**Kick-off: eleven-axis survey arm with a sensor head, on its own stage**

A plant operator's decommissioning team has to inspect the upper parts of damaged buildings where nobody can go. A remote vehicle lifts the arm there, and the operator looks round pipes and over edges through its head. We build two arms a year.

**Use**
- With the arm level in any heading, the zoom camera's lens must be at least 1.25 m out from the base joint. The head carries a zoom camera, fisheye camera, laser range finder, dosimeter and climate sensor, plus 0.5 kg of lead shielding.
- Stretched out, the outer 0.9 m must pass through a 220 mm round opening.
- No joint may be slower than 25 degrees a second.
- If power fails or a plug is pulled, the arm must stay where it is, in any pose.
- After being unplugged, it must find its zero without measuring gear.
- The operator must be told when arm or head touches something.
- Two dome cameras, 114 mm across and 0.6 kg each, must watch from the base, with light.
- A contaminated head or arm is swapped whole, without remaking any electrical contact.

**What it fits**
- The lift keeps the stage level. It takes four M8 bolts, 300 mm apart across and 120 mm along, and has room for a stage of 400 x 450 mm.
- Arm and stage together may weigh 55 kg.
- The driver box supplies 48 V for motors, and 24, 12 and 5 V. Its two cables end in D-sub hoods, shell size 5, with 50 power and 78 signal contacts.
- The customer's fabric sleeve keeps off dust and drips.

**Who makes it**
A prototype machine shop with a supplier for printed parts. Two a year allows no moulds or dies, and a part as large as the stage doesn't fit the shop's tumbler.

# The design

**What the level arm asks of its joints**

The hardest pose is the arm lying level at full length with the lead shield on. I set the lengths first: 420 mm from base to shoulder, 280 to the elbow, 320 to the wrist and 415 to the lens, 1,435 mm in all. Adding up the pieces, I estimate that weight at most loads the base tilt (base Y) with 139 N m, the sideways base tilt (base X) with 98, the shoulder with 64, the elbow with 31 and the wrist with 8. These figures must be confirmed on the first arm.

I could spread the eleven axes along the arm, but then every look round a corner moves a long piece of it. Instead I cross three axes at one point in the base, three at the shoulder and three at the wrist. That leaves the elbow and a roll joint behind the head.

Strain wave reducers give a high ratio with a hollow middle. At base Y a size 20 unit is out, because its largest average torque is 64 N m. Size 25 in the high-torque series carries 140. A motor coaxial with that 160:1 reducer would need 139 / (160 x 0.65) = 1.34 N m, twice what my largest 60 mm stator gives. So a belt of 90 to 20 teeth goes between them, and a 0.3 N m motor gives 0.3 x 4.5 x 160 x 0.65 = 140 N m. That only equals the estimated load, so it isn't yet shown to be enough. Base X has 3.6:1 in its belt and gives 112 N m.

Base X, shoulder Y and the elbow share one layout. The reducer sits in the inner link, one fork cheek is bolted to its output, and the other cheek runs on a thin bearing. The input shaft passes through that second cheek to the belt. Each joint is thus held on both sides, and its motor lies in the outer fork.

For the twist joints along the links I compare a belted motor with a coaxial one. Beside the size 17 reducer a 50 mm motor would reach 42 + 50 = 92 mm from the axis before any cover. It would pass the opening, but as a lump that catches on pipes. A flat hollow motor behind the reducer stays within the reducer's 84 mm diameter, so I take that. Shoulder Z gets a 0.63 N m motor and is held to its reducer's 64 N m.

**Staying put without power**

Braking only the joints that tilt isn't enough. With the upper arm level and the elbow bent sideways, the forearm's weight turns the twist joint. Nine axes can be driven by weight, so nine get spring-applied brakes. The slew axis stands upright on a level stage and the head is nearly balanced about the last axis, so these two have none.

I want each brake to hold 1.5 times the weight, yet not exceed its reducer's peak torque. Base Y holds 0.3 x 720 = 216 N m, between 139 and the reducer's 229. Shoulder Z is the tightest: 0.6 x 160 = 96 against 64. Five brakes sit in the housed motors. The other four are rings 8 mm thick between reducer and coaxial motor, let into the reducer's back, with the disc sliding on two flats of the rotor hub.

Every joint has hard stops 2 degrees beyond its range, and these are also its zero marks. Twist joints, the slew axis and base Y use steel lugs on the reducer flange, and the others a hardened pin in a groove. At base Y the drive's peak and the weight meet one lug with (229 + 139) / 0.049 m = 7.5 kN. One 4 mm dowel would then see 600 MPa in shear, so the dowels are hardened, and there are two.

**Cables through eleven joints**

Cables outside the arm would snag, so up to three bundles of at most 6.5 mm rise through the hollow twist joints. Printed liners keep them off the spinning shafts. At base X, shoulder Y and the elbow they cross in free loops between clips, and at the wrist they have to come outside for a short way. No twist joint turns more than 170 degrees each way, so I need no slip rings, but the bundles twist in short lengths and will wear. How many turns they last must be tested before release, to set when they are changed.

The bundles part at three coded plugs under a hatch in the deck, each motor has its own plug, and the head parts at an M8 plug. Six-axis force sensors under the turret and behind the head are to report contact.

**Two a year, from solid**

Without moulds or dies, the structure is milled or turned. Links, forks and twist housings are 7075-T6. The shoulder Z housing is thinnest where a 79 mm barrel surrounds a 74 mm bore, and even base Y's 139 N m would bend it with only about 12 MPa, so stiffness and room for screws set most walls. Reducer and stator seats are bored in one chucking, which keeps the motor's air gap even. Stage, deck, turret, camera shelves and motor cans are 6061-T6. Stage and deck are too big to tumble, so the mill breaks their edges by 0.3 mm. Shafts and stop lugs are 42CrMo4, with ground bearing seats on the shafts. The hatch and camera hood are laser-cut 5052.

Covers, liners and lamp brackets are powder-printed PA12. Most covers have 2 mm walls, with screw bosses grown out to the skin. Reducers, frameless motors, bearings, belts, brakes, ring encoders, cameras and sensors are bought.

Assembly runs outward from the stage. The turret is built up with its foot flange and bolted to the force sensor, then come yoke, gimbal and first link. Each fork is centred on its output by a bush and clocked by a dowel before its screws go in. The fork bushes are slip fits, and dowels and stop pins have pull threads, so a fork comes off again. The harness is threaded as each link goes on, and most covers go on after zeroing.

**Against the brief**

- Reach: met, 1,435 mm. Tilting 90 degrees either way covers the headings that the slew's ±170 degrees leave out.
- Payload: met on paper at the other joints, but not shown at base Y, with 140 N m for 139, or the shoulder, with 64 for 64. Full reach is for slow moves. Before release I must work both out again from weighed pieces, measured gear losses and the motors' heat under the sleeve. If they fall short, the arm must get lighter or these drives larger. To be tested.
- 220 mm opening: met by the solid parts. The wrist's belt cover reaches furthest, about 93 mm from the axis, and the range finder 92. That leaves 17 mm for the fabric sleeve, whose thickness I must ask of the customer. The harness loops, and the lead shield, whose shape is still open, are to be checked on the arm.
- Speed: 30 degrees a second at the slowest joints. Base Y's motor then turns at 3,600 rpm and generates about 0.06 x 377 = 23 V of the 48 available. To be tested under load.
- Holding without power: met on paper at the nine braked axes, with a margin of 1.5 or more. At the last axis only the gearing's friction holds the lead shield's off-centre weight, some 0.4 N m; that is to be tested. The ring brakes, and the recess for them in the reducers, must still be confirmed with suppliers.
- Zeroing: met, by running slowly onto the stops in a set order, once the operator has brought the arm near upright and the wrist near straight by eye.
- Contact sensing: not yet shown. The two force sensors are there; the smallest touch they show above the arm's own load is to be worked out and tested.
- Base cameras: met, on two shelves with four lamps. They sweep about 270 mm from the slew axis, beyond the stage's edge, and the lift must leave that free, which the customer has yet to confirm.
- Swapping: met. The arm parts at plugs, and the head at one plug and four screws. The inertial sensor has no plug: it is unscrewed from the foot flange and stays with the stage. Sunk into the rear of the head frame, the range finder would stand 0.5 mm in front of the two upper screws and have to come off first. So it stands on top of the frame and further forward, 26.5 mm in front of the screw heads, and the short arm of a 4 mm key needs 25. The key reaches the upper screws from above and the lower ones from below. An upper screw backed out alone would use up the 1.5 mm to spare in under two turns, so all four are loosened in turn, one turn at a time, and the head comes forward with them. The tip covers close in behind the last reducer's flange, so the one beside the hub comes off first, and the head then leaves forward and to the other side.
- Lift: met. The stage is 340 x 397 mm over its connectors, with solid metal under the M8 bolts.
- Mass: met on paper. I budget 42 kg, and a sum of the pieces comes nearer 46, of the 55 allowed. To be weighed.
- Supply: missed as it stands. Five brakes are opened with 24 V and then held at 8 V, which the driver box must be set up to give. 47 of the 50 power contacts are used.
- Shop limits: met. Nothing needs a mould or die.

The weakest compromise is base X. Between the drum and the side camera it has only ±27 degrees, and less when the arm lies down. Links that aren't neighbours are kept apart by the controller alone, which doesn't know their angles until the arm is zeroed. A torque limit for those first moves must be worked out. I have no figure for the radiation dose that cameras and encoders survive; that needs a test.

design.py (build123d, millimetres) builds the pieces and their assembly, and ends with product, the parts list, where each made piece names the folder of its shop programs. Its other words: bodies: what moves as one, the first standing still; joins: how the copies of a body hold; joints: a tree, each at 0 in the pose drawn; stops: copies that meet at the end of a range; couples: gears, screws, belts and cables; cables: drawn only; order: each copy with the way it comes from, and how far; show: about six seconds of the product at work; stands: false if it is held, hung or bolted down; mounted: what a wall, door or bench holds; yearly: how many are made in a year; spec: the ratings, loads, sizes and flows of such a product; drives: what moves each axis; tools: tool points with their payload; tolerances: datums, sizes and fits that matter, by piece. Part 1 of 5:

FILE: design.py
"""Eleven-axis survey arm with its sensor head, on its stage.

Each link has a frame at its joint centre: z along the link, x forward, y to the left of the upright arm.
"""
import math
from collections import namedtuple
from dataclasses import dataclass, replace
from functools import cache

from build123d import *


# ---------------------------------------------------------------- skeleton
TURRET_Y = -88
BASE_HEIGHT, FIRST_LINK, UPPER_ARM, FOREARM, HEAD = 265, 420, 280, 320, 415
FRONT = -90  # heading of the yoke in the middle of its slew
Joint = namedtuple("Joint", "link axis rise angle low high speed")
# A range holds between the joint's own two links. The controller keeps the other links apart by these limits:
#   base Y   -90  -75  -60  -45 to 45   60   75   90        wrist Y, either way   to 28   40   60   80
#   base X   -10  -12  -17     -27     -25  -20  -17        wrist Z                 -60  -51  -38  -29
#       to    24   25   27      27      20   15   10             to                  60   55   42   33
#   and it folds the elbow beyond 140 only with shoulder X and wrist X near 0.
JOINTS = {  # ranges and speeds
    "base Z": Joint("yoke", "z", BASE_HEIGHT, -44, -170, 170, 30),
    "base Y": Joint("base gimbal", "y", 0, -59, -90, 90, 30),
    "base X": Joint("first link", "x", 0, 23, -27, 27, 30),  # all the room between the side dome and the drum
    "shoulder Z": Joint("shoulder fork", "z", FIRST_LINK, 28, -170, 170, 45),
    "shoulder Y": Joint("shoulder body", "y", 0, 30, -120, 120, 45),
    "shoulder X": Joint("upper arm", "z", UPPER_ARM, -42, -150, 150, 45),
    "elbow Y": Joint("elbow body", "y", 0, 117, 0, 145, 45),
    "wrist X": Joint("wrist fork", "z", FOREARM, 68, -150, 150, 60),
    "wrist Y": Joint("wrist gimbal", "y", 0, 28, -80, 80, 60),
    "wrist Z": Joint("tip fork", "x", 0, 13, -60, 60, 60),
    "tip X": Joint("head", "z", 0, 1, -170, 170, 60),
}

# ---------------------------------------------------------------- fits and fasteners
LEAD_IN = 0.5
EDGE_BREAK = 0.3  # on the plates that are too large to tumble
SLIP = 0.04  # off a spigot's diameter
BOND, PILOT_PLAY = 0.05, 0.02  # play of a bonded seat, and of the bush that centres a link on its reducer
PRESS, DOWEL_OVERSIZE = 0.02, 0.01  # dowels are m6
PULL_THREAD = {4: (3, 5), 5: (3, 5), 6: (4, 6), 8: (5, 8)}  # size and depth of the thread by which a dowel or stop pin is drawn, by its diameter
JOURNAL = {8: 0.008, 12: 0.01, 30: 0.02, 40: 0.02}  # press of an inner ring (m5), by its bore
RETAINED = 0.03  # play of outer rings and rotors, which are bedded in retaining compound
WALL = 2  # of the covers
SEAM = 0.4  # between two half shells
BOSS_D = 9.5
PITCH = {2: 0.4, 2.5: 0.45, 3: 0.5, 4: 0.7, 5: 0.8, 6: 1}
CLEARANCE = {2: 2.4, 2.5: 2.9, 3: 3.4, 4: 4.5, 5: 5.5, 6: 6.6}  # ISO 273 medium
COUNTERBORE = {2: 4.4, 2.5: 5.2, 3: 6.5, 4: 8, 5: 9.5, 6: 11}
CAP, BUTTON, FLANGED = "ISO4762", "ISO7380", "flanged button screw"  # cap screws are class 12.9
NUT_FLATS, NUT_H = 5.5, 2.4  # ISO 4032 M3
HEADS = {  # diameter, height, key
    CAP: {2: (3.8, 2, 1.5), 2.5: (4.5, 2.5, 2), 3: (5.5, 3, 2.5), 4: (7, 4, 3), 5: (8.5, 5, 4), 6: (10, 6, 5)},
    BUTTON: {3: (5.7, 1.65, 2), 4: (7.6, 2.2, 2.5)},
    FLANGED: {3: (6.9, 1.65, 2)},  # ISO 7380-2
}


# ---------------------------------------------------------------- drives
class Reducer(namedtuple("Reducer", "size od flange pcd screws thread body depth out length bore shaft "
                                    "out_d out_pcd out_screws out_thread in_d in_pcd grams")):
    """Hollow strain wave unit: its flange seats on z = 0, the output face is at z = out, the input end at z = tail."""

    @property
    def tail(self):
        return self.out + 1 - self.length

    @property
    def pilot(self):
        return self.shaft + 5

    @property
    def half_pitch(self):
        return 180 / self.screws

    @property
    def collar(self):
        return self.in_d + 5

    @property
    def brake_d(self):
        return self.body - 4


R14 = Reducer(14, 74, 7, 64, 8, 3, 54, 26, 19, 52.5, 14, 18, 45, 34, 8, 3, 27, 20.5, (483, 142, 74))
R17 = Reducer(17, 84, 7, 74, 12, 3, 64, 28.5, 20, 56.5, 19, 24, 54, 40, 12, 3, 32, 25.5, (680, 200, 120))
R20 = Reducer(20, 95, 8, 84, 12, 3, 74, 25.5, 19, 51.5, 21, 26, 62, 46, 8, 4, 34, 27.5, (938, 276, 120))
R25 = Reducer(25, 115, 9, 102, 12, 4, 90, 27.5, 21, 55.5, 29, 35, 76, 57, 12, 4, 42, 35.5, (1428, 420, 200))
OUTPUT_WALL = {3: 8, 4: 10.5}  # of a link on an output, by its thread
OUTPUT_DOWEL = 4  # as long as the output's screws
BUSH_LOW, BUSH_LIP, BUSH_TOP = -2.7, 1.5, 3.5  # of a pilot bush, from the output face
BUSH_FLOAT = 0.5  # a fork's bush lies this far under what shuts it in

Stator = namedtuple("Stator", "od stack overhang bore gap rotor_bore slots rated peak amps grams")
S40_LONG = Stator(40, 24, 3.6, 25.5, 0.4, 17, 12, 0.3, 0.84, 5, (125, 48))
S40_SHORT = Stator(40, 12, 3.6, 25.5, 0.4, 17, 12, 0.15, 0.42, 2.6, (72, 28))
S50 = Stator(50, 8, 4, 35, 0.6, 26, 18, 0.25, 0.7, 3.4, (85, 33))
S60 = Stator(60, 10, 4.5, 43, 0.6, 33, 18, 0.5, 1.4, 5.5, (140, 54))
S60_LONG = Stator(60, 13, 4.5, 43, 0.6, 33, 18, 0.63, 1.8, 5.5, (175, 66))
ROTOR_OVERHANG = 2
EFFICIENCY, PEAK_AMPS = 0.65, 10


class Bearing(namedtuple("Bearing", "bore od width split bought")):
    @property
    def journal(self):
        return round(self.bore + JOURNAL[self.bore], 3)

    @property
    def seat(self):
        return round(self.od + RETAINED, 3)


MOTOR_BEARING = Bearing(8, 16, 5, 10.6, "BEARING 688")
INPUT_BEARING = Bearing(12, 21, 5, 14.9, "BEARING 6801")
IDLE_BEARING = Bearing(30, 42, 7, 34.5, "thin section bearing 30 x 42 x 7, radial, 2.9 kN")
DRIVE_BEARING = Bearing(40, 52, 7, 44.5, "thin section bearing 40 x 52 x 7, radial, 3.4 kN")

# housed motor: mounting face on z = 0, shaft toward -z
CAN_D, CAN_FRONT, CAN_STACK_Z, CAN_EXTRA = 50, 7, 11.6, 21
MOTOR_PCD, TIE_PCD, SHAFT_OUT, SHAFT_FLAT, SHAFT_HOLE = 30, 45, 25, 0.5, 13.5
END_CAP, END_SPIGOT, BRAKE_LENGTH, ENCODER_MOUNT = 4, 3, 14, 6
WAVE_OD, WAVE_ID, WAVE_SHEET, WAVE_HIGH = 15.6, 12.8, 0.2, 0.9  # 1.9 high when free: it presses the sliding rear bearing with 20 N
BOARD, ENCODER_BOARD_D, ENCODER_BOARD_PCD = 1.6, 36, 29
CAN_LEAD_D, CAN_LEAD_Z, ENCODER_PLUG_X = 4.5, 5.5, 14.5
MAGNET_D, MAGNET_H, MAGNET_Z = 6, 2.5, 1.5
TENSION = 1  # travel of a motor in its slots, each way
MOTOR_WINDOW, SHAFT_WINDOW, PULLEY_WINDOW, KEY_HOLE = 54, 18, 24, 6.5

# coaxial motor, below the reducer's input end
HUB_COLLAR, TWIST_STACK, ENCODER_RING, READER_ROOM = 1, 3, 3, 5
SHIELD, SHIELD_WALL, SHIELD_DISC = 6, 1.5, 1
TWIST_RIM, TWIST_WALL, TWIST_SPIGOT_D, TWIST_SPIGOT = 10, 3, 24, 2
READER, LEAD_HOLE = (7, 17, 4.5), 6.5

# A ring brake lies between reducer and motor, screwed into a pilot recess in the reducer's back. Its disc slides on two flats of the rotor hub
RING_BRAKE, RING_BRAKE_RIM, RING_BRAKE_PLATE, RING_BRAKE_DISC, RING_BRAKE_AIR = 8, 6, 1, 1.2, 0.2
HUB_FLAT, DISC_PLAY = 1, 0.15
ROTOR_DROP, STATOR_DROP = 1, 2.5  # under a brake; the rotor's overhang still covers the stack
READER_RECESS_D, BRAKE_BORE_END, BRAKE_LEAD_Z = 49, -2, 2.5  # the last two from the reducer's input end
RingBrake = namedtuple("RingBrake", "torque lead grams")  # N m, heading of its lead, body and disc


class Twist(namedtuple("Twist", "reducer stator liner end lead_side pad foot_pcd foot_thread foot_screw from_below dowel_x brake")):
    """A reducer with a coaxial motor; floor and foot are the two faces of its housing's end, from the reducer's seat.

    It is screwed on from below through its link's pad, or from above through the stator's bore, and keyed by a dowel.
    """

    @property
    def drop(self):
        return ROTOR_DROP if self.brake else 0

    @property
    def rotor_top(self):
        return -HUB_COLLAR - self.drop

    @property
    def rotor_end(self):
        return self.rotor_top - self.stator.stack - 2 * ROTOR_OVERHANG

    @property
    def stator_seat(self):
        return self.reducer.tail - TWIST_STACK - self.stator.stack - (STATOR_DROP if self.brake else 0)

    @property
    def hub(self):
        return SHIELD - ENCODER_RING - self.rotor_end

    @property
    def reader_seat(self):
        return self.reducer.tail + self.rotor_end - SHIELD - READER_ROOM

    @property
    def floor(self):
        return self.reader_seat + self.drop

    @property
    def barrel(self):
        return self.reducer.body + 2 * TWIST_WALL - 1

    @property
    def foot(self):
        return self.floor - self.end


T14 = Twist(R14, S50, 12, 5, -1, 6, 38, 4, 12, True, 19, None)
T17 = Twist(R17, S60, 16, 7, 1, 10, 34, 5, 12, False, -24, RingBrake(0.4, 325, (90, 6)))
T20 = Twist(R20, S60_LONG, 18, 5, -1, 13, 69, 5, 25, True, 34, RingBrake(0.6, 240, (135, 10)))
YAW = T14._replace(brake=RingBrake(0.15, 165, (60, 3)))  # wrist Z, whose housing is the wrist gimbal
RING_BRAKES = {twist.reducer: twist.brake for twist in (YAW, T17, T20)}
SLEW_LINER, LINER_WALL, LINER_FLANGE, LINER_TOP, LINER_PLAY, LINER_SWAY = 25, 1, 2, 4.5, 0.2, 0.6

# Hard stops. Each lies OVERRUN beyond its joint's range, bears the drive's peak torque with the arm's weight, and is the joint's zero mark.
OVERRUN = 2
# A steel lug under two of a reducer's screws meets a tooth of the turning link, between the radii near and far.
# Two hardened dowels, at plus and minus dowel degrees, key it to the reducer's flange; either alone bears that load.
# plinth is the width of a step between the two screws that backs the lug's tooth.
Lug = namedtuple("Lug", "reducer turn tooth drop near far foot top screw dowel plinth", defaults=[0])
L14 = Lug(R14, JOINTS["tip X"].high, 5, 0, 30.5, 35.5, 3, 15, 16, 34)
L17 = Lug(R17, JOINTS["wrist X"].high, 6, 8, 32.5, 40.5, 9, 9, 22, 5)
L20 = Lug(R20, JOINTS["shoulder Z"].high, 6, 4.5, 37.5, 46, 3, 10.5, 20, 24)
L25 = Lug(R25, JOINTS["base Z"].high, 7, 4.5, 45.5, 52.5, 3, 11.5, 20, 24, plinth=18)
LUG_OF = {lug.reducer: lug for lug in (L14, L17, L20, L25)}
LUG_HEADING, PITCH_LUG_ANGLE, STOP_PLATE, LUG_DOWEL = 270, 105, 3, 10
LUG_PLAY, LUG_POSITION = 0.06, 0.02  # oversize of the flange's dowel holes, and position zone of the lug's: any lug goes onto any reducer of its size
# A hardened pin in a fork's cheek runs in a groove of the link between the cheeks.
Pin = namedtuple("Pin", "diameter length radius heading")
PINS = {"base X": Pin(8, 20, 50, 90), "shoulder Y": Pin(6, 16, 34, 270), "elbow Y": Pin(5, 16, 32, 270),
        "wrist Y": Pin(4, 16, 27, 225), "wrist Z": Pin(4, 16, 26.5, 112.5)}

# nylon P-clips that hold each end of a free loop of the harness
CLIP_BAND, CLIP_W, CLIP_EYE = 1.2, 10, 8
PLUG = (22, 10, 7)  # of each motor, mated; it passes the bores that lead to it

# trunnions: the cheek's outer face is z = 0
CHEEK, CHEEK_GAP, TRUNNION_FLANGE, INPUT_FLANGE = 10, 2, 3, 4

# HTD 3M belts
BELT_PITCH, BELT_WIDTH, BELT_BACK, BELT_LAND, BELT_TOOTH = 3, 6, 0.8, 0.38, 1.1
PULLEY_WIDTH, PULLEY_RIM, PULLEY_Z, RING_PULLEY_Z = 9, 1, 10, 0.5
SET_SCREWS = {8: (3, 4), 12: (4, 6)}  # thread and length, by the shaft
MOTOR_STANDOFF = 18.5  # from the face of the base Z or base Y motor to the middle of its belt


class Belt(namedtuple("Belt", "teeth large small heading leads screws")):
    """The large pulley is on the joint's axis; the motor lies at heading in the plane of the belt, turned on by leads.

    The motor's screws stand beside, beyond and between the belt's runs, where a key reaches them with the belt on.
    """

    @property
    def radii(self):
        return [n * BELT_PITCH / math.tau for n in (self.large, self.small)]

    @property
    def span(self):
        (a, b), span = self.radii, 100
        for _ in range(8):
            lean = math.asin((a - b) / span)
            span = (self.teeth * BELT_PITCH - math.pi * (a + b) - 2 * lean * (a - b)) / (2 * math.cos(lean))
        return span

    @property
    def motor(self):
        return self.span * math.cos(math.radians(self.heading)), self.span * math.sin(math.radians(self.heading))

    @property
    def slots(self):
        return [polar(MOTOR_PCD / 2, self.heading + angle, self.motor) for angle in self.screws]


SLEW_BELT = Belt(110, 56, 20, 180, 90, (0, 90, 270))
PITCH_BELT = Belt(113, 90, 20, 200, 90, (0, 90, 270))
TILT_BELT = Belt(123, 72, 20, 86, 90, (0, 90, 180))
SHOULDER_BELT = Belt(96, 48, 20, 270, 0, (0, 90, 180, 270))
ELBOW_BELT = Belt(109, 60, 20, 260, 180, (0, 90, 180, 270))
WRIST_BELT = Belt(102, 40, 20, 270, 0, (90, 180, 270))

# ---------------------------------------------------------------- stage and turret
STAGE_W, STAGE_D, STAGE_FLOOR, STAGE_TOP, STAGE_CORNER, CHANNEL_W = 340, 390, 22, 44, 7, 198
BLOCK_W, BLOCK_D, BLOCK_H, BLOCK_X, BLOCK_Y = 62, 78, 25, 130, 148
PIN_D, PIN_DEPTH, PIN_AT = 6, 8, (-14, 8)
DECK_W, DECK_D, DECK_WING_W, DECK_WING_D, DECK_TOP = 194, 364, 272, 210, 58
EDGE_PLATE_W, EDGE_PLATE_T, EDGE_PLATE_H, EDGE_PLATE_X = 30, 6, 19, 81
TRAY_FRONT, TRAY_REAR, TRAY_FRONT_W, TRAY_REAR_W, TRAY_H, CONNECTOR_X = -178, 183, 120, 164, 21, 39  # rear end
TRAY_SLOT_TRAVEL = 1.2  # the slots of the two end screws take up the print's shrinkage
CONNECTOR_BACK, CONNECTOR_CUTOUT, CONNECTOR_FLANGE, JACK_POST = (55.3, 13.6, 8), (56.3, 15.8), 1, 5  # MIL-DTL-24308 shell size 5, mounted from the front
CLAMP_Y, CLAMP_BED, CLAMP_H, CLAMP_GAP, CLAMP_PAD = 60, 30.5, 12, (20, 9.5), 5  # strain relief of the harness
# The arm's harness parts from the stage's at three plugs under a hatch; each passes the slew liner beside the other bundles
TRUNK_PLUG, TRUNK_PLUG_X, TRUNK_PLUG_Y, TRAY_WALL = (32, 19, 12), (-23, 0, 23), 124, 3
HATCH, HATCH_Y, HATCH_LAP, HATCH_T, HATCH_CORNER = (76, 104), 98, 9, 2, 6
FOOT_D, FOOT_PCD, FOOT_PILOT, FOOT_DOWEL, PILOT_H, HARNESS_HOLE = 186, 170, 90, 6, 3, 32  # pilot, dowel and hole
# The foot's dowel stands in the force sensor. It clocks the flange by a radial slot, which leaves the centring to the pilot
FOOT_DOWEL_LENGTH, FOOT_DOWEL_DEPTH, FOOT_DOWEL_ANGLE, FOOT_SLOT_TRAVEL, FOOT_SLOT_DEPTH = 14, 8, 120, 2, 7
SENSOR_TOP, FOOT_TOP, TURRET_SEAM, TURRET_TOP = 76, 92, 109, 137
TURRET_D, TURRET_ARM_W, TURRET_PCD, TURRET_PILOT = 118, 58, 104, 50  # screws and pilot
SLEW_BELT_Z = TURRET_TOP + R25.tail + RING_PULLEY_Z
SLEW_MOTOR_Z = SLEW_BELT_Z + MOTOR_STANDOFF
SLEW_LINER_Z = SENSOR_TOP + PILOT_H + 0.5
SLEW_COVER_TOP = 188
IMU, IMU_AT = (64, 52, 13), (94, 20)

# ---------------------------------------------------------------- base gimbal
YOKE_FOOT = TURRET_TOP + R25.out - BASE_HEIGHT
YOKE_CONE = [(58, -118), (71, -78, 14), (118, -56)]  # radius, height, blend
YOKE_LIP, DRUM_R, YOKE_BOSS_R, YOKE_FACET = -78, 58, 37, 62
YOKE_BOWL = [(4, 0, 43), (-7, 0, 43)]  # oval, to clear the mill's holder
YOKE_SEAT, YOKE_OUTER, YOKE_IDLE, YOKE_WAY = -81, -95, 70, 20
GIMBAL_SEAT, GIMBAL_REAR, GIMBAL_R = 35, -38, 56
GIMBAL_FLOOR, GIMBAL_OUTLET, GIMBAL_OUTLET_X, GIMBAL_ROOF = -26, 22, -13, 13.5  # cavity, and the harness's way out of it
GUARD_FOOT_D, GUARD_FOOT, GUARD_GAP = 80, 3, 2  # guard over the base X input
BASE_BUSH_ROOM = -R25.body / 2 - YOKE_SEAT - R25.out
PITCH_BELT_Y = YOKE_SEAT + R25.tail + RING_PULLEY_Z
PITCH_MOTOR_Y = PITCH_BELT_Y - MOTOR_STANDOFF
BRACKET_FEET, MOTOR_DECK = [(-58, 22), (-36, -50)], 6
DRUM_HUMP = [(*BRACKET_FEET[0], 11), (*PITCH_BELT.motor, 32), (*BRACKET_FEET[1], 11)]
DRUM_PLAN, DRUM_FACE = [(0, 0, DRUM_R - 0.5), (-30, -43, 12), (42, -43, 12)], -124
DOME_D, DOME_BODY_H, BUBBLE_R, DOME_H = 114, 58, 45, 109
FRONT_DOME, SIDE_DOME = (120, -131, -47), (-3, 145, -28)
FRONT_SHELF_H, SIDE_SHELF_H, SHELF_PLATE = 18, 21, 6
BAR_LENGTH, BAR_Z = 80, 17

# ---------------------------------------------------------------- links
LINK_FRONT = GIMBAL_SEAT + R25.out
LINK_REAR = GIMBAL_REAR - CHEEK_GAP - CHEEK
LINK_PAD, LINK_WAIST = 165, 28
LINK_ROOT = LINK_PAD - T20.pad
SHOULDER_SEAT, SHOULDER_CHEEK, SHOULDER_PAD, SHOULDER_STEP, SHOULDER_WAIST, SHOULDER_LAND = -26, 53, 50, -14, 40, -42
ELBOW_SEAT, ELBOW_CHEEK, ELBOW_NECK, ELBOW_PAD, ELBOW_WAIST, EYE_Z = -19, 49, 44, 82, 37, 22
ELBOW_ROOT = ELBOW_PAD - T17.pad
WRIST_SEAT, WRIST_OUTER, WRIST_IDLE, WRIST_R, WRIST_WAIST, MOTOR_PLATE = -50, -60, 56, 37, 25.5, 4
WRIST_FLUTES = [(25, 42, 24), (15, 90, 29)]  # arcs in the gimbal's face: radius, degrees each way, floor
YAW_SEAT, TIP_IDLE, TIP_PAD, TIP_INLET = 29, -56, 89, 59
TIP_ROOT = TIP_PAD - T14.pad


def twist_length(twist):
    """From the pad that carries a twist joint to its output face."""
    return twist.reducer.out - twist.foot


SHOULDER_ROOT = LINK_PAD + twist_length(T20) - FIRST_LINK
ARM_ROOT = SHOULDER_PAD + twist_length(T17) - UPPER_ARM
WRIST_ROOT = ELBOW_PAD + twist_length(T17) - FOREARM
TIP_FACE = TIP_PAD + twist_length(T14) + STOP_PLATE

# sculpted covers: z, x from and to, y from and to, corner radius (front and rear)
LINK_SKIN = [(84, -57, 57, -42, 58, 40, 10), (110, -57, 55, -42, 62, 41, 12), (145, -57, 55, -41, 63, 40, 16), (180, -53, 51, -45, 54, 44, 36),
             (214, -48, 48, -48, 48, 46, 46)]
TILT_POD = [(0, 0, 39), (*TILT_BELT.motor, 22)]
LINK_COLLAR = (53, 206, 249)  # radius, z from and to
LINK_BROW, LINK_BROW_TOP, LINK_BROW_Z = (10, 59, -16, 53), 98, 91  # x from and to, y from and to; the height of its screw and hole
LINK_SCALLOP = [(-24, 83), (-45, 114), (-45, 83)]  # y, z: clears the drum at the base X stop
FORK_SKIN = [(-169, -52, 52, -53, 53, 44), (-146, -51, 51, -59, 59, 34), (-122, -48, 48, -60, 59, 24), (-96, -46, 46, -60, 59, 18),
             (-66, -44, 44, -59, 58, 16)]
ARM_SKIN = [(-140, -37, 33, -41, 43, 16), (-120, -44, 34, -46, 52, 13), (-100, -48, 36, -50, 54, 12), (-80, -46, 38, -51, 54, 11),
            (-56, -42, 38, -51, 53, 8)]
ARM_SCOOP_R, ARM_SCOOP_X = 41, 34  # room for the folded forearm, and the front of the skin where it runs out
FOREARM_SKIN = [(67, -39, 38, -38, 38, 30), (92, -39, 38, -38, 38, 33), (121, -39, 38, -38, 38, 36)]
FOREARM_RIB = [(36.5, 96), (40, 112), (40, 120), (36.5, 120)]  # y, z
FORK_SIDE, ARM_SIDE, YAW_CAP_H = -63, -54, 8  # faces of the covers over the outputs
TIP_SKIN = [(37, 120), (40, 131), (41, 149), (39.5, 167), (35, 188)]  # radius, z

# ---------------------------------------------------------------- head: y is up, z looks forward
WRIST_SENSOR_D, WRIST_SENSOR_H, WRIST_SENSOR_PILOT = 60, 16, 21
HEAD_PCD, HEAD_PILOT, HEAD_DOWEL, HEAD_BORE = 31.5, 20, 5, 10  # screws and pilot of ISO 9409-1-31.5-4-M5, the dowel further out
HEAD_REAR = TIP_FACE + WRIST_SENSOR_H
FRAME_W, FRAME_LOW, FRAME_TOP, FRAME_FRONT, FRAME_BACK_WALL = 64, -36, 20, 286, 8
FRAME_WALL, FRAME_RIB, FRAME_RIB_Z = 3, 6, 251
LEDGE_X, LEDGE_LOW, LEDGE_TOP = -41.5, 16, 22  # seat of the dosimeter's lead shield
FINDER_Y, FINDER_Z = FRAME_TOP, 248  # leaves 26.5 in front of the head screws, for the 25 long arm of a 4 mm key
LENS_PLATE, LENS_D = 5, 45
CRADLE_FRONT = HEAD - LENS_PLATE
CRADLE_W, CRADLE_LOW, CRADLE_TOP, RAIL_W, RAIL_Z = 56, -42, -15, 86, 338
CAMERA, CAMERA_Z = (50, 52, 110), 352
HOOD_T, HOOD_BEND, HOOD_TOP, HOOD_LOW, HOOD_REAR = 1, 1, 28, -14, 289
HOOD_SEAM_X, HOOD_SEAM_W, HOOD_SEAM_Z = 20, 1.5, (295, 403)
LAMP_X, LAMP_Y, LAMP_HOUSING, LAMP_BOARD, LAMP_PLUG_Y = 39, 5, (18, 40, 14), (11, 34), 7.3
HEAD_PLUG_D, HEAD_PLUG_LENGTH, HEAD_PLUG_THREAD = 10, 22, (8, 1, 6)  # IEC 61076-2-104, M8 x 1; it passes the hole in the frame's back
FISHEYE, DOSIMETER, CLIMATE_SENSOR, HUB = (58, 13, 22), (20, 44, 90), (22, 26, 42), (16, 29, 66)


# ================================================================ features
CUT, KEEP = Mode.SUBTRACT, Mode.INTERSECT
ABOVE, BELOW = (Align.CENTER, Align.CENTER, Align.MIN), (Align.CENTER, Align.CENTER, Align.MAX)
AXES = {"x": Vector(1, 0, 0), "y": Vector(0, 1, 0), "z": Vector(0, 0, 1)}
CENTRE = [(0, 0)]


def direction(way):
    return AXES[way[1]] * (1 if way[0] == "+" else -1)


def opposite(way):
    return ("-" if way[0] == "+" else "+") + way[1]


def point(axis, level, u=0, v=0):
    """A point of the plane square to an axis; u and v are the other two coordinates in the order x, y, z."""
    return Vector({"x": (level, u, v), "y": (u, level, v), "z": (u, v, level)}[axis])


def facing(way, level, u=0, v=0, heading=0):
    """A place on that plane whose z points along way and whose x points to heading."""
    return Plane(point(way[1], level, u, v), point(way[1], 0, *polar(1, heading)), direction(way)).location


def polar(radius, angle, about=(0, 0)):
    return about[0] + radius * math.cos(math.radians(angle)), about[1] + radius * math.sin(math.radians(angle))


def bolt_circle(diameter, count, start=0, about=(0, 0)):
    return [polar(diameter / 2, start + 360 * k / count, about) for k in range(count)]


def hexagon(flats):
    return bolt_circle(flats / math.cos(math.pi / 6), 6, 30)


def four(u, v, about=(0, 0)):
    return [(about[0] + a * u, about[1] + b * v) for a, b in ((1, 1), (-1, 1), (-1, -1), (1, -1))]


def outline(*corners):
    """Sketch of a polygon; a corner (u, v, r) is rounded."""
    points = [c[:2] for c in corners]
    if sum(a[0] * b[1] - a[1] * b[0] for a, b in zip(points, points[1:] + points[:1])) < 0:
        points.reverse()
    with BuildSketch(mode=Mode.PRIVATE) as sketch:
        Polygon(*points, align=None)
        for u, v, radius in (c for c in corners if len(c) == 3 and c[2]):
            fillet(sketch.vertices().sort_by_distance((u, v, 0))[0], radius)
    return sketch.sketch


def oblong(u0, u1, v0, v1, radius=0):
    return outline((u0, v0, radius), (u1, v0, radius), (u1, v1, radius), (u0, v1, radius))


def disc(diameter, about=(0, 0)):
    with BuildSketch(mode=Mode.PRIVATE) as sketch:
        with Locations(about):
            Circle(diameter / 2)
    return sketch.sketch


def hull(circles, grow=0):
    """Sketch of a band drawn anticlockwise round circles (u, v, r)."""
    circles = [(u, v, r + grow) for u, v, r in circles]
    pairs = list(zip(circles, circles[1:] + circles[:1]))
    normals = [math.degrees(math.atan2(b[1] - a[1], b[0] - a[0]) - math.acos((a[2] - b[2]) / math.dist(a[:2], b[:2]))) for a, b in pairs]
    with BuildSketch(mode=Mode.PRIVATE) as sketch:
        with BuildLine():
            for k, (a, b) in enumerate(pairs):
                start, wrap = normals[k - 1], (normals[k] - normals[k - 1]) % 360
                ThreePointArc(*[polar(a[2], start + wrap * share, a) for share in (0, 0.5, 1)])
                Line(polar(a[2], normals[k], a), polar(b[2], normals[k], b))
        make_face()
    return sketch.sketch


def laid(axis, level, sketch):
    plane = {"x": Plane.YZ.offset(level), "y": Plane.XZ.offset(-level), "z": Plane.XY.offset(level)}[axis]
    return sketch.face().moved(plane.location)


def slab(axis, start, end, sketch, mode=Mode.ADD):
    """Extrudes a sketch along an axis from start to end."""
    extrude(laid(axis, min(start, end), sketch), abs(end - start), dir=AXES[axis], mode=mode)


def revolved(*corners, mode=Mode.ADD):
    """Revolves an outline of (radius, z) about z."""
    revolve(laid("y", 0, outline(*corners)), Axis.Z, mode=mode)


def turned(start, outside, inside=(), edge=LEAD_IN, floor=None):
    """Revolves steps of (diameter, up to z) from z = start, and chamfers the outer corners but those on a deep floor."""
    def stairs(steps):
        levels = [start] + [z for _, z in steps]
        return [Vector(d / 2, z) for k, (d, _) in enumerate(steps) for z in levels[k:k + 2]]

    corners, points = stairs(outside) + stairs(inside or [(0, outside[-1][1])])[::-1], []
    for before, here, after in zip(corners[-1:] + corners, corners, corners[1:] + corners[:1]):
        back, on = before - here, after - here
        if edge and here.X and here.Y != floor and on.cross(back).Z > 0 and min(back.length, on.length) > 2 * edge:
            points += [here + back.normalized() * edge, here + on.normalized() * edge]
        else:
            points.append(here)
    revolved(*[(p.X, p.Y) for p in points])


def holes(way, level, spots, diameter, depth):
    """Flat-bottomed holes into the face that looks along way."""
    with Locations(*[facing(way, level, *spot) for spot in spots]):
        Cylinder(diameter / 2, depth, align=BELOW, mode=CUT)


def seat(way, level, diameter, depth, spot=(0, 0)):
    """A fitted bore with its lead-in."""
    with Locations(facing(way, level, *spot)):
        Cylinder(diameter / 2, depth, align=BELOW, mode=CUT)
        Cone(diameter / 2, diameter / 2 + LEAD_IN, LEAD_IN, align=BELOW, mode=CUT)


def bearing_seat(way, level, bearing, relief, shoulder=1.75):
    """The shoulder touches the outer ring only."""
    seat(way, level, bearing.seat, bearing.width)
    holes(way, level, CENTRE, bearing.od - 2 * shoulder, bearing.width + relief)


def motor_slots(axis, start, end, belt):
    """A window for the shaft, and slots along the belt for tensioning it."""
    slab(axis, start, end, disc(SHAFT_WINDOW, belt.motor), CUT)
    for spot in belt.slots:
        slab(axis, start, end, hull([(*polar(shift, belt.heading, spot), CLEARANCE[3] / 2) for shift in (-TENSION, TENSION)]), CUT)


def arc_slot(radius, width, start, end, about=(0, 0)):
    with BuildSketch(mode=Mode.PRIVATE) as slot:
        with BuildLine():
            for edge in (radius - width / 2, radius + width / 2):
                ThreePointArc(*[polar(edge, angle, about) for angle in (start, (start + end) / 2, end)])
            for angle, turn in ((start, -90), (end, 90)):
                ThreePointArc(*[polar(width / 2, angle + k * turn, polar(radius, angle, about)) for k in range(3)])
        make_face()
    return slot.sketch


def stop_groove(joint, way, level):
    """The stop pin has 0.5 of room all round, but for the groove's two ends."""
    pin, room = PINS[joint], 0.5
    beyond = OVERRUN - math.degrees(room / pin.radius)
    start, end = pin.heading + JOINTS[joint].low - beyond, pin.heading + JOINTS[joint].high + beyond
    depth = pin.length - CHEEK - CHEEK_GAP + room
    slab(way[1], level, level - depth * sum(direction(way)), arc_slot(pin.radius, pin.diameter + 2 * room, start, end), CUT)


def press_hole(dowel):
    """The size of the undersize reamer for a dowel that only its press fit holds."""
    return round(dowel + DOWEL_OVERSIZE - PRESS, 3)


def pin_hole(joint, way, level):
    pin = PINS[joint]
    holes(way, level, [polar(pin.radius, pin.heading)], press_hole(pin.diameter), CHEEK)


def wedge(angle, offset, near, far):
    """Corners (along, across) of a tooth whose flanks lie offset outside the rays at plus and minus angle."""
    side = [(x, x * math.tan(math.radians(angle)) + offset / math.cos(math.radians(angle))) for x in (near, far)]
    return side + [(x, -y) for x, y in side[::-1]]


def stop_rib(lug, root, heel, knee):
    """The stop tooth under a fork's root, run up into the cheek that leans out from y = heel to knee (y, z)."""
    rise = (knee[1] - root) / (knee[0] - heel)
    meets, end = [(y, root + (y - heel) * rise) for y in (lug.far, lug.far + 4)]
    slab("x", -lug.tooth / 2, lug.tooth / 2, outline((lug.near, root - lug.drop), (lug.far, root - lug.drop), (*meets, 10.5), end, (end[0] - 2, end[1]),
                                                     (lug.near, root + 2)))


@dataclass(frozen=True)
class Screws:
    """A set of screws. Each place lies on the tapped face, with z toward the head; grip is what is clamped."""
    thread: float
    length: float
    grip: float
    places: tuple
    head: str = CAP

    def at(self, *frames):
        return replace(self, places=tuple(frame * place for frame in frames for place in self.places))

    def __add__(self, other):
        return replace(self, places=self.places + other.places)

    def without(self, other):
        return replace(self, places=tuple(place for place in self.places if all((place.position - taken.position).length > 1 for taken in other.places)))

    @property
    def depth(self):
        return math.ceil(self.length - self.grip + 3.5 * PITCH[self.thread])

    @property
    def heads(self):
        return [place * Pos(0, 0, self.grip) for place in self.places]

    def tap(self, depth=None):
        with Locations(*self.places):
            Cylinder(self.thread / 2, depth or self.depth, align=BELOW, mode=CUT)

    def clear(self, sink=0):
        with Locations(*self.places):
            Cylinder(CLEARANCE[self.thread] / 2, self.grip, align=ABOVE, mode=CUT)
        if sink:
            with Locations(*self.heads):
                Cylinder(COUNTERBORE[self.thread] / 2, sink, align=ABOVE, mode=CUT)

    def bosses(self, skin, reach=60):
        """Hollow bosses from the tapped face out to a cover's skin."""
        for place in self.places:
            add(Solid.make_cylinder(BOSS_D / 2, reach, Plane(place)) & skin)
        self.clear(sink=reach)

    def threads(self, depth=None):
        return [{"male": False, "d": self.thread, "pitch": PITCH[self.thread], "from": list(place.position),
                 "to": list((place * Pos(0, 0, -(depth or self.depth))).position)} for place in self.places]


def screws(thread, length, grip, way, level, spots, head=CAP):
    return Screws(thread, length, grip, tuple(facing(way, level, *spot) for spot in spots), head)


def cover_screws(way, level, spots):
    return screws(3, 8, 3, way, level, spots, BUTTON)


def flange_screws(reducer, way, level, start=0):
    length = {3: 12, 4: 16}[reducer.thread] + (2 if reducer is R20 else 0)
    return screws(reducer.thread, length, reducer.flange, way, level, bolt_circle(reducer.pcd, reducer.screws, start))


def lug_screws(lug):
    reducer = lug.reducer
    return screws(reducer.thread, lug.screw, reducer.flange + lug.foot, "+z", -reducer.flange, [polar(reducer.pcd / 2, side * reducer.half_pitch) for side in (1, -1)])


def lug_dowel_spots(lug, heading=0):
    return [polar(lug.reducer.pcd / 2, heading + side * lug.dowel) for side in (1, -1)]


def dowel_spots(reducer):
    return bolt_circle(reducer.out_pcd, 2, 180 / reducer.out_screws)


def clip_screws(size, length=8, under=0):
    return screws(4, length, 2 * CLIP_BAND + under, "+z", -under, [(size / 2 + CLIP_EYE, 0)], BUTTON)


def seam_screws(spots):
    """Through an ear of both half shells into a nut."""
    return screws(3, 12, 8, "+x", -4, spots, BUTTON)


def output_screws(reducer, way, level, start=0):
    thread = reducer.out_thread
    return screws(thread, 4 * thread, OUTPUT_WALL[thread], way, level, bolt_circle(reducer.out_pcd, reducer.out_screws, start))


def input_screws(reducer, length, head=CAP):
    return screws(3, length, length - 4, "-z", 0, bolt_circle(reducer.in_pcd, 6), head)


def hub_screws(twist):
    return replace(input_screws(twist.reducer, twist.hub + 4 - twist.drop), grip=twist.hub)


def brake_screws(reducer):
    return screws(2, 6, 3.5, "-z", RING_BRAKE, bolt_circle(reducer.brake_d - 5, 3))


def trunnion_screws(bearing, way="+z", level=0):
    return screws(3, 8, TRUNNION_FLANGE, way, level, bolt_circle(bearing.od + 9, 4, 45 if bearing is DRIVE_BEARING else 0), BUTTON)


def foot_screws(twist, level):
    way, grip = ("-z", twist.pad) if twist.from_below else ("+z", 4.5)
    return screws(twist.foot_thread, twist.foot_screw, grip, way, level, bolt_circle(twist.foot_pcd, 4, 45), BUTTON if twist is T14 else CAP)


def skin(rows, inset=0, mode=Mode.ADD):
    """Lofts a sculpted body through rows; an inset one is the room inside, and runs out at both ends."""
    sections = []
    for k, (z, x0, x1, y0, y1, *radii) in enumerate(rows):
        z += inset / 8 * ((k == len(rows) - 1) - (k == 0))
        x0, x1, y0, y1, front, rear = x0 + inset, x1 - inset, y0 + inset, y1 - inset, radii[0] - inset, radii[-1] - inset
        sections.append(laid("z", z, outline((x0, y0, rear), (x1, y0, front), (x1, y1, front), (x0, y1, rear))))
    loft(sections, mode=mode)


def pod(axis, layers, inset=0, mode=Mode.ADD):
    """Lofts a creased cover through layers of (level, circles, growth), from its open rim to its closed face."""
    out = math.copysign(1, layers[-1][0] - layers[0][0])
    shifts = [1] + [0.4] * (len(layers) - 2) + [1]
    loft([laid(axis, level - out * inset * shift, hull(circles, grow - inset)) for (level, circles, grow), shift in zip(layers, shifts)], ruled=True, mode=mode)


def plain_pod(rim, face, circles, edge=3):
    """Layers of a straight-sided cover with a bevelled edge."""
    return [(rim, circles, 0), (face - math.copysign(edge, face - rim), circles, 0), (face, circles, -edge)]


def keep_half(way):
    with Locations(facing(way, 0) * Pos(0, 0, SEAM / 2)):
        Box(600, 600, 300, align=BELOW, mode=CUT)


def half(bodies, way, fixings, seam=None):
    """The half of a shell on one side of its seam, with its screw bosses."""
    hollow, inside = bodies
    with BuildPart() as cover:
        add(hollow)
        keep_half(way)
        fixings[way].bosses(inside)
        if seam:
            seam.clear(sink=30)
            for place in seam.places:
                extrude(outline(*hexagon(NUT_FLATS + 0.3)).face().moved(place), -30, mode=CUT)
    return cover.part


# ================================================================ places and screw patterns
TURRET = Pos(0, TURRET_Y, 0)
HALF_TURNS = [Rot(0, 0, 0), Rot(0, 0, 180)]
BLOCK_PLACES = {side: [turn * Pos(side * BLOCK_X, -BLOCK_Y, STAGE_TOP) for turn in HALF_TURNS] for side in (1, -1)}
BLOCK_SPOTS = [(-22 + 11.5 * k, -31) for k in range(4)] + [(24, -12 + 19 * k) for k in range(3)]
BLOCK_SCREWS = {side: screws(4, 25, 18, "+z", 0, [(side * x, y) for x, y in BLOCK_SPOTS]) for side in (1, -1)}
EDGE_PLATE_PLACES = [facing("-y", -DECK_D / 2, x, (STAGE_TOP + DECK_TOP) / 2) for x in (-EDGE_PLATE_X, EDGE_PLATE_X)]
EDGE_PLATE_SCREWS = screws(4, 12, EDGE_PLATE_T, "+z", 0, bolt_circle(16, 2), BUTTON)
DECK_SCREWS = screws(6, 16, 7, "+z", STAGE_TOP, [(x, y) for x in (-112, 112) for y in (-92, 30, 92)])
TRAY_SCREWS = cover_screws("+z", STAGE_FLOOR, [(0, -160), (0, 0), (0, 150)])
CLAMP_SCREWS = screws(3, 25, CLAMP_BED + CLAMP_H - STAGE_FLOOR, "+z", STAGE_FLOOR, bolt_circle(30, 2, about=(0, CLAMP_Y)), BUTTON)
PANEL_SCREWS = screws(4, 25, 17, "+z", STAGE_FLOOR, [(x, (TRAY_REAR + STAGE_D / 2) / 2) for x in (-76, 0, 76)])
CONNECTOR_PLACES = [facing("+y", STAGE_D / 2, x, STAGE_FLOOR + TRAY_H / 2) for x in (-CONNECTOR_X, CONNECTOR_X)]
JACK_POSTS = screws(3, 6, CONNECTOR_FLANGE, "+z", 0, bolt_circle(61, 2))  # D-sub shell size 5
TRUNK_PLUG_PLACES = [facing("+z", STAGE_FLOOR + TRAY_WALL + TRUNK_PLUG[2] / 2, x, TRUNK_PLUG_Y, 270) for x in TRUNK_PLUG_X]
HATCH_PLACE = Pos(0, HATCH_Y, DECK_TOP)
HATCH_SCREWS = screws(3, 8, HATCH_T, "+z", 0, four(*[size / 2 + HATCH_LAP - HATCH_CORNER for size in HATCH]), BUTTON)
SENSOR_SCREWS = screws(6, 16, 7, "-z", 0, bolt_circle(140, 8, 22.5))
FOOT_SCREWS = screws(6, 16, 7, "+z", 0, bolt_circle(FOOT_PCD, 6, 30))
FOOT_DOWEL_AT = polar(FOOT_PCD / 2, FOOT_DOWEL_ANGLE)
TURRET_SPOTS = [polar(TURRET_PCD / 2, angle) for angle in (15, 75, 135, 225, 285, 345)]
TURRET_SCREWS = screws(5, 35, 26, "-z", TURRET_SEAM, TURRET_SPOTS)
IMU_SCREWS = screws(4, 16, IMU[2] - 4, "+z", -IMU[2] / 2, [(-23, -20), (-23, 1)])
SLEW_COVER_SCREWS = {way: [cover_screws("+z", SLEW_MOTOR_Z, [(-70, side * 16)]), cover_screws(way, side * TURRET_ARM_W / 2, [(-70, 118.5)])]
                     for way, side in (("+y", 1), ("-y", -1))}
BRACKET_SCREWS = screws(5, 45, YOKE_OUTER - PITCH_MOTOR_Y, "-y", YOKE_OUTER, BRACKET_FEET)
DRUM_SCREWS = cover_screws("-y", YOKE_OUTER, [polar(52, angle) for angle in (15, 75, 105)])
PITCH_COVER_SCREWS = cover_screws("-y", PITCH_MOTOR_Y, [(-62, 10), (-39, -31)])
BELT_GUARD_SCREWS = cover_screws("-y", YOKE_OUTER, [(-59, -10), (-55, -33), (37, -40)])

PAD_SCREWS = cover_screws("+z", YOKE_LIP, [(53, -16), (53, 16)])
ELBOW_CAP_SCREWS = cover_screws("+y", YOKE_IDLE + TRUNNION_FLANGE, bolt_circle(33, 2, 20))
FRONT_SHELF_SCREWS = screws(5, 20, 13, "+x", DRUM_R, [(-88, -23), (-88, -40)])
SIDE_SHELF_SCREWS = screws(5, 16, 8, "+y", YOKE_IDLE, [(-34.5, -40), (34.5, -40)])
DOME_SCREWS = screws(4, 12, SHELF_PLATE, "-z", 0, bolt_circle(64, 3, 90))
FRONT_BARS = [Pos(190, -128, FRONT_DOME[2]), Pos(22, -176, FRONT_DOME[2]) * Rot(0, 0, 180)]
SIDE_BARS = [Pos(65, 136, SIDE_DOME[2]), Pos(-97, 136, SIDE_DOME[2]) * Rot(0, 0, 180)]
BAR_FOOT_SCREWS = screws(3, 10, 5, "+z", 0, [(-13, -38), (-13, 38)], BUTTON)
BAR_END_SCREWS = screws(3, 12, 7, "+y", BAR_LENGTH / 2, [(0, BAR_Z)]).at(*HALF_TURNS)
TILT_CAP_SCREWS = cover_screws("+x", LINK_FRONT + OUTPUT_WALL[4], [(-14, 44), (14, 44), (-17, -32.5), (17, -32.5)])
TILT_COVER_SCREWS = cover_screws("-x", LINK_REAR, [polar(radius, TILT_BELT.heading) for radius in (60, 84)])
LINK_COVER_SCREWS = {"+x": cover_screws("+x", 48, [(6, 138)]) + cover_screws("+y", LINK_WAIST, [(43.5, LINK_BROW_Z)]),
                     "-x": cover_screws("-x", LINK_REAR, [(-18, 140), (24, 140)])}
FORK_COVER_SCREWS = {"+y": cover_screws("+y", SHOULDER_CHEEK, [(-29, -48), (29, -48), (0, -122)]),
                     "-y": cover_screws("-y", SHOULDER_SEAT - R20.out - OUTPUT_WALL[4], [(-29, -48), (29, -48), (0, -126)])}
SHOULDER_COVER_SCREWS = {way: cover_screws(way, side * 31, [(-13, 43), (13, 43)]) for way, side in (("+x", 1), ("-x", -1))}
ARM_COVER_SCREWS = {"+y": cover_screws("+y", ELBOW_CHEEK, [(35, -20), (-35, -29), (12, -108)]),
                    "-y": cover_screws("-y", ELBOW_SEAT - R17.out - OUTPUT_WALL[3], [(26, -30), (-26, -30), (18, -72)])}
FOREARM_FLAT = 33
FOREARM_COVER_SCREWS = {way: cover_screws(way, side * FOREARM_FLAT, [(-6, 76), (6, 76)]) for way, side in (("+y", 1), ("-y", -1))}
PLATE_SCREWS = screws(3, 10, MOTOR_PLATE, "-y", WRIST_OUTER, [(x, WRIST_BELT.motor[1] + z) for x, z in ((-22, 25), (22, 25), (-29, -14), (29, -14))])
WRIST_COVER_SCREWS = cover_screws("-y", WRIST_OUTER, [(-27, -46), (27, -46)])
WRIST_CAP_SCREWS = cover_screws("+y", WRIST_IDLE, [(-14, -38), (14, -38)])
GUARD_SCREWS = cover_screws("+y", WRIST_SEAT, [(-29, -84), (29, -84)])
GUIDE_SCREWS = screws(3, 16, 11, "+y", WRIST_IDLE, [(-13, -96), (13, -96)], BUTTON)
YAW_CAP_SCREWS = cover_screws("+x", YAW_SEAT + R14.out + OUTPUT_WALL[3], bolt_circle(49, 2, 112.5))
LINK_SEAM_SCREWS, SHOULDER_SEAM_SCREWS = seam_screws([(57, 222)]), seam_screws([(-47, 92), (47, 92)])
CLIPS = {  # link: size, place
    "base gimbal": (12, facing("+x", GIMBAL_FLOOR + GUARD_FOOT, 0, 32, 180)),
    "first link": (12, facing("-z", LINK_ROOT, 0, 25)),
    "shoulder fork": (10, facing("+y", SHOULDER_SEAT - R20.out, 25, -69, 65)),
    "shoulder body": (10, facing("-z", SHOULDER_LAND, 0, 22, 270)),
    "upper arm": (10, facing("+y", ELBOW_SEAT - R17.out, -16, -54, 270)),
    "elbow body": (10, facing("+x", ELBOW_WAIST, 26, 6, 180)),
}
GIMBAL_CLIP_SCREW = clip_screws(CLIPS["base gimbal"][0], 12, GUARD_FOOT).at(CLIPS["base gimbal"][1])
INPUT_GUARD_PLACE = facing("+x", GIMBAL_FLOOR)
INPUT_GUARD_SCREWS = screws(3, 8, GUARD_FOOT, "+z", 0, [polar(33, angle) for angle in (150, 230, 310)], BUTTON)
TIP_COVER_SCREWS = screws(3, 8, 4, "+x", FRAME_W / 2, [(y, HEAD_REAR + FRAME_BACK_WALL / 2) for y in (-9, 9)], BUTTON)
PLUGS = {  # joint: link and middle of its motor's plug, with x toward the motor
    "base Z": ("stage", TURRET * facing("-y", -(TURRET_ARM_W + PLUG[2]) / 2, -109, 116)),
    "base Y": ("yoke", facing("+z", YOKE_LIP + PLUG[2] / 2, -39, -45, 230)),
    "base X": ("first link", facing("-z", LINK_ROOT - PLUG[2] / 2, 0, -22)),
    "shoulder Z": ("first link", facing("+x", LINK_REAR + CHEEK + PLUG[2] / 2, -26, 112, 90)),
    "shoulder Y": ("shoulder fork", facing("-y", SHOULDER_CHEEK - CHEEK - PLUG[2] / 2, 0, -125, 180)),
    "shoulder X": ("shoulder body", facing("+x", SHOULDER_WAIST + 1 + PLUG[2] / 2, SHOULDER_STEP + PLUG[1] / 2, 0, 90)),
    "elbow Y": ("upper arm", facing("-y", ELBOW_CHEEK - CHEEK - PLUG[2] / 2, -12, -68, 180)),
    "wrist X": ("elbow body", facing("+x", (R17.od + PLUG[2]) / 2, -6, 30, 180)),
    "wrist Y": ("wrist fork", facing("+z", WRIST_ROOT + OUTPUT_WALL[3] + PLUG[2] / 2, -30, 12, 270)),
    "wrist Z": ("wrist gimbal", facing("-z", -WRIST_WAIST - PLUG[2] / 2, -2, 33)),
    "tip X": ("tip fork", facing("-x", TIP_IDLE - PLUG[2] / 2, -17, 42, 90)),
}
WRIST_SENSOR_SCREWS = screws(3, 16, 12, "+z", -STOP_PLATE, bolt_circle(R14.out_pcd, 4))
SHIELD_SCREWS = screws(4, 8, 2, "+y", LEDGE_TOP, [(-37, 205), (-37, 240)])  # they come with the lead shield
HEAD_SCREWS = screws(5, 10, 3, "+z", 0, bolt_circle(HEAD_PCD, 4, 45))
GIMBAL_DOWEL_AT, WRIST_DOWELS_AT, HEAD_DOWEL_AT = polar(R25.out_pcd / 2, 60), bolt_circle(R14.out_pcd, 2, 90), (0, -25)
FINDER_PLACE = facing("+y", FINDER_Y, 0, FINDER_Z)
FINDER_SCREWS = screws(3, 8, 3, "-z", 0, four(20, 15)[::2])
CRADLE_SCREWS = screws(3, 10, 5, "+z", FRAME_FRONT, [(x, y) for x in (-21, 21) for y in (-9, 13)])
CAMERA_PLACE = Pos(0, 0, CAMERA_Z)
CAMERA_SCREWS = screws(3, 8, 3, "-y", -CAMERA[1] / 2, four(16, 26, (0, -8)))
HOOD_SCREWS = screws(3, 6, HOOD_T, "+y", HOOD_TOP - HOOD_T, [(0, 304), (0, 400)], BUTTON)
LENS_PLATE_SCREWS = screws(3, 8, 2, "+z", CRADLE_FRONT, [(x, y) for x in (-34.5, 34.5) for y in (-22, -35)], BUTTON)
LAMP_PLACES = [Pos(x, LAMP_Y, HEAD - LAMP_HOUSING[2]) for x in (-LAMP_X, LAMP_X)]
LAMP_SCREWS = screws(3, 45, LAMP_HOUSING[1], "+y", -LAMP_HOUSING[1] / 2, [(0, 4)])
LAMP_FLOOR = LAMP_HOUSING[2] - 2
LAMP_BOARD_SCREWS = screws(2, 4, BOARD, "+z", 0, bolt_circle(27, 2, 90))
FISHEYE_PLACE = Pos(0, CRADLE_LOW + FISHEYE[1] / 2 - 1, HEAD - FISHEYE[2] / 2)
FISHEYE_SCREWS = screws(3, 6, 2, "+y", FISHEYE[1] / 2, [(-18, -4), (18, -4)], BUTTON)
HUB_PLACE = Pos((FRAME_W + HUB[0]) / 2, -23, 230)
HUB_INLET, READOUT_LEAD, BUSH_HOLE, TRUNNION_BORE = (-19, 222), (-31, 222), 13, 22
BUSH_PLACES = [facing("+x", FRAME_W / 2, 6, 267)] + [facing("-x", -FRAME_W / 2, *spot) for spot in ((6, 267), (-23, 211))]
HEAD_PLUG_PLACE = facing("-x", FRAME_W / 2, *HUB_INLET)
HUB_SOCKET = HUB_PLACE.inverse() * HEAD_PLUG_PLACE
CAMERA_INLET = polar(HEAD_PCD / 2, 45)
HUB_SCREWS = screws(3, 8, 3, "-x", -HUB[0] / 2, [(0, -22), (0, 6)], BUTTON)
CLIMATE_LOW = -6
CLIMATE_PLACE = Pos(-58, CLIMATE_LOW + CLIMATE_SENSOR[1] / 2, 330)
CLIMATE_SCREWS = screws(3, 16, 10, "-y", -CLIMATE_SENSOR[1] / 2, [(0, -10), (0, 10)])
DOSIMETER_PLACE = Pos(-56, -4, 222)
CASE_SCREWS = screws(3, 8, 4, "-x", -FRAME_W / 2, [(-14, FRAME_RIB_Z), (8, FRAME_RIB_Z), (-24, FRAME_FRONT - FRAME_RIB / 2)], BUTTON)


def reducer_seat(reducer, way, level, depth, start=0):
    seat(way, level, reducer.body, depth)
    flange_screws(reducer, way, level, start).tap()


def clip_seat(link, depth, far_cheek=None):
    """In a fork the driver comes through a hole in the far cheek."""
    size, place = CLIPS[link]
    fixing = clip_screws(size).at(place)
    fixing.tap(depth)
    if far_cheek:
        holes("+y", far_cheek, [(screw.position.X, screw.position.Z) for screw in fixing.places], KEY_HOLE, CHEEK)


def output_face(reducer, way, level, in_root=False):
    """A link's face on a reducer's output: screws, the bore of the pilot bush, and the dowel."""
    fixing = output_screws(reducer, way, level)
    fixing.clear()
    if in_root:  # no tool reaches the mouth between long cheeks, so only the bush has a lead-in
        holes(opposite(way), level, CENTRE, reducer.pilot, fixing.grip)
    else:
        seat(way, level + fixing.grip * sum(direction(way)), reducer.pilot, fixing.grip)
    holes(opposite(way), level, dowel_spots(reducer)[:1], OUTPUT_DOWEL, fixing.grip)


def trunnion_seat(bearing, way, level):
    seat(way, level, bearing.od + 1, CHEEK)
    trunnion_screws(bearing, way, level).tap(CHEEK)


def lead_spot(twist):
    return twist.lead_side * (twist.stator.od / 2 - 5.5), 0


def brake_outlet(twist):
    """The inner end of the hole by which the brake's lead leaves the housing."""
    return Rot(0, 0, twist.brake.lead) * facing("+x", twist.reducer.body / 2, 0, twist.reducer.tail + BRAKE_LEAD_Z)


def twist_pad(twist, level, through=True):
    """A pad that is open below has ways for the harness and the motor's leads."""
    seat("+z", level, TWIST_SPIGOT_D, twist.pad if through else TWIST_SPIGOT + LINER_FLANGE + 1)
    holes("+z", level, [(twist.dowel_x, 0)], twist.foot_thread, 7)
    if twist.from_below:
        foot_screws(twist, level).clear()
    else:
        foot_screws(twist, level).tap(twist.pad)
    if through:
        holes("+z", level, [lead_spot(twist)], LEAD_HOLE, twist.pad)


# ================================================================ stage and turret
def make_stage():
    with BuildPart() as stage:
        Box(STAGE_W, STAGE_D, STAGE_TOP, align=ABOVE)
        chamfer(stage.edges().filter_by(Axis.Z), STAGE_CORNER)
        slab("y", -STAGE_D / 2, STAGE_D / 2, oblong(-CHANNEL_W / 2, CHANNEL_W / 2, STAGE_FLOOR, STAGE_TOP), CUT)
        for side in (1, -1):
            slab("z", STAGE_FLOOR, STAGE_TOP, oblong(side * 140, side * 200, -84, 84, 12), CUT)
            for span in ((-184, -72), (-48, 48), (72, 184)):  # pockets, with solid metal under the linkage's bolts
                slab("z", 0, STAGE_FLOOR - 5, oblong(side * 106, side * 160, *span, 12), CUT)
            for end in (1, -1):
                slab("z", 0, STAGE_FLOOR - 5, oblong(side * 6, side * 96, end * 6, end * 184, 12), CUT)
            BLOCK_SCREWS[side].at(*BLOCK_PLACES[side]).tap()
        sides = ShapeList(stage.faces().sort_by(axis)[end] for axis in (Axis.X, Axis.Y) for end in (0, -1))
        chamfer(sides.edges().filter_by(Axis.Z).group_by(Axis.Z)[-1], EDGE_BREAK)  # mouths of the channel and the notches
        DECK_SCREWS.tap()
        TRAY_SCREWS.tap()
        PANEL_SCREWS.tap()
        CLAMP_SCREWS.tap()
        holes("+z", STAGE_FLOOR, four(150, 60), 9, STAGE_FLOOR)  # M8 bolts of the linkage
    return stage.part


def corner_block(side):
    with BuildPart() as block:
        Box(BLOCK_W, BLOCK_D, BLOCK_H, align=ABOVE)
        chamfer(block.edges().filter_by(Axis.Z).sort_by_distance((-side * BLOCK_W, BLOCK_D, 0))[0], 10)
        BLOCK_SCREWS[side].clear(sink=BLOCK_H)
        holes("+z", BLOCK_H, [(side * PIN_AT[0], PIN_AT[1])], PIN_D, BLOCK_H)
    return block.part


def make_right_corner_block():
    return corner_block(1)


def make_left_corner_block():
    return corner_block(-1)


def make_locating_pin():
    shank = (PIN_D + PRESS) / 2
    with BuildPart() as pin:
        revolved((0, -PIN_DEPTH), (shank - 0.4, -PIN_DEPTH), (shank, 1 - PIN_DEPTH), (shank, 0), (5, 0), (5, 3), (3, 3), (3, 8), (1.5, 11), (0, 11))
    return pin.part


def make_deck():
    x, y, wing_x, wing_y = DECK_W / 2, DECK_D / 2, DECK_WING_W / 2, DECK_WING_D / 2
    side = [(x, -y, EDGE_BREAK), (x, -wing_y, 9), (wing_x, -wing_y, 4), (wing_x, wing_y, 4), (x, wing_y, 9), (x, y, EDGE_BREAK)]
    with BuildPart() as deck:
        slab("z", STAGE_TOP, DECK_TOP, outline(*side, *[(-u, -v, r) for u, v, r in side]))
        slab("z", STAGE_TOP, DECK_TOP - 5, oblong(-84, 84, 4, 162, 12), CUT)
        holes("+z", DECK_TOP, [(0, TURRET_Y)], HARNESS_HOLE, DECK_TOP - STAGE_TOP)
        holes("+z", DECK_TOP, four(78, 160), 8, DECK_TOP - STAGE_TOP)
        DECK_SCREWS.clear(sink=7)
        with BuildSketch(HATCH_PLACE):  # over the trunk plugs and the harness clamp
            RectangleRounded(*HATCH, 9)
        extrude(amount=STAGE_TOP - DECK_TOP, mode=CUT)
        HATCH_SCREWS.at(HATCH_PLACE).tap()
        SENSOR_SCREWS.at(TURRET * Pos(0, 0, DECK_TOP)).clear(sink=7)
        EDGE_PLATE_SCREWS.at(*EDGE_PLATE_PLACES).tap()
        holes("+z", DECK_TOP, [(-126, -78), (40, 30)], 12, DECK_TOP - STAGE_TOP)  # ways of the cables
        slab("z", STAGE_TOP, STAGE_TOP + 7, hull([(-126, -78, 7), (-84, -62, 7)]), CUT)
    return deck.part


def make_deck_hatch():
    with BuildPart() as hatch:
        with BuildSketch():
            RectangleRounded(*[size + 2 * HATCH_LAP for size in HATCH], HATCH_CORNER)
        extrude(amount=HATCH_T)
        HATCH_SCREWS.clear()
    return hatch.part


def make_deck_edge_plate():
    top = (DECK_TOP - STAGE_TOP) / 2
    with BuildPart() as plate:
        slab("z", 0, EDGE_PLATE_T, oblong(-EDGE_PLATE_W / 2, EDGE_PLATE_W / 2, top - EDGE_PLATE_H, top, 1))
        EDGE_PLATE_SCREWS.clear()
    return plate.part


def clamp_plan():
    return oblong(-20, 20, CLAMP_Y - 8, CLAMP_Y + 8, 3)


def make_harness_clamp():
    with BuildPart() as clamp:
        slab("z", CLAMP_BED, CLAMP_BED + CLAMP_H, clamp_plan())
        slab("y", CLAMP_Y - 10, CLAMP_Y + 10, oblong(-CLAMP_GAP[0] / 2, CLAMP_GAP[0] / 2, STAGE_FLOOR, CLAMP_BED + CLAMP_GAP[1]), CUT)
        CLAMP_SCREWS.clear()
    return clamp.part


def make_cable_tray():
    def plan(inset):
        side = [(TRAY_FRONT_W / 2 - inset, TRAY_FRONT + inset), (TRAY_FRONT_W / 2 - inset, 60), (TRAY_REAR_W / 2 - inset, 120), (TRAY_REAR_W / 2 - inset, TRAY_REAR - SEAM)]
        return outline(*side, *[(-x, y) for x, y in side[::-1]])

    with BuildPart() as tray:
        slab("z", STAGE_FLOOR, STAGE_FLOOR + TRAY_H, plan(0))
        slab("z", STAGE_FLOOR + TRAY_WALL, STAGE_TOP, plan(TRAY_WALL), CUT)
        slab("x", -TRAY_FRONT_W, 0, oblong(-64, -40, STAGE_FLOOR + 8, DECK_TOP, 4), CUT)
        slab("z", STAGE_FLOOR, CLAMP_BED, clamp_plan())
        CLAMP_SCREWS.clear()
        TRAY_SCREWS.clear()
        with BuildSketch(TRAY_SCREWS.places[0], TRAY_SCREWS.places[-1]):
            SlotCenterToCenter(TRAY_SLOT_TRAVEL, CLEARANCE[TRAY_SCREWS.thread], rotation=90)
        extrude(amount=TRAY_WALL, mode=CUT)
    return tray.part
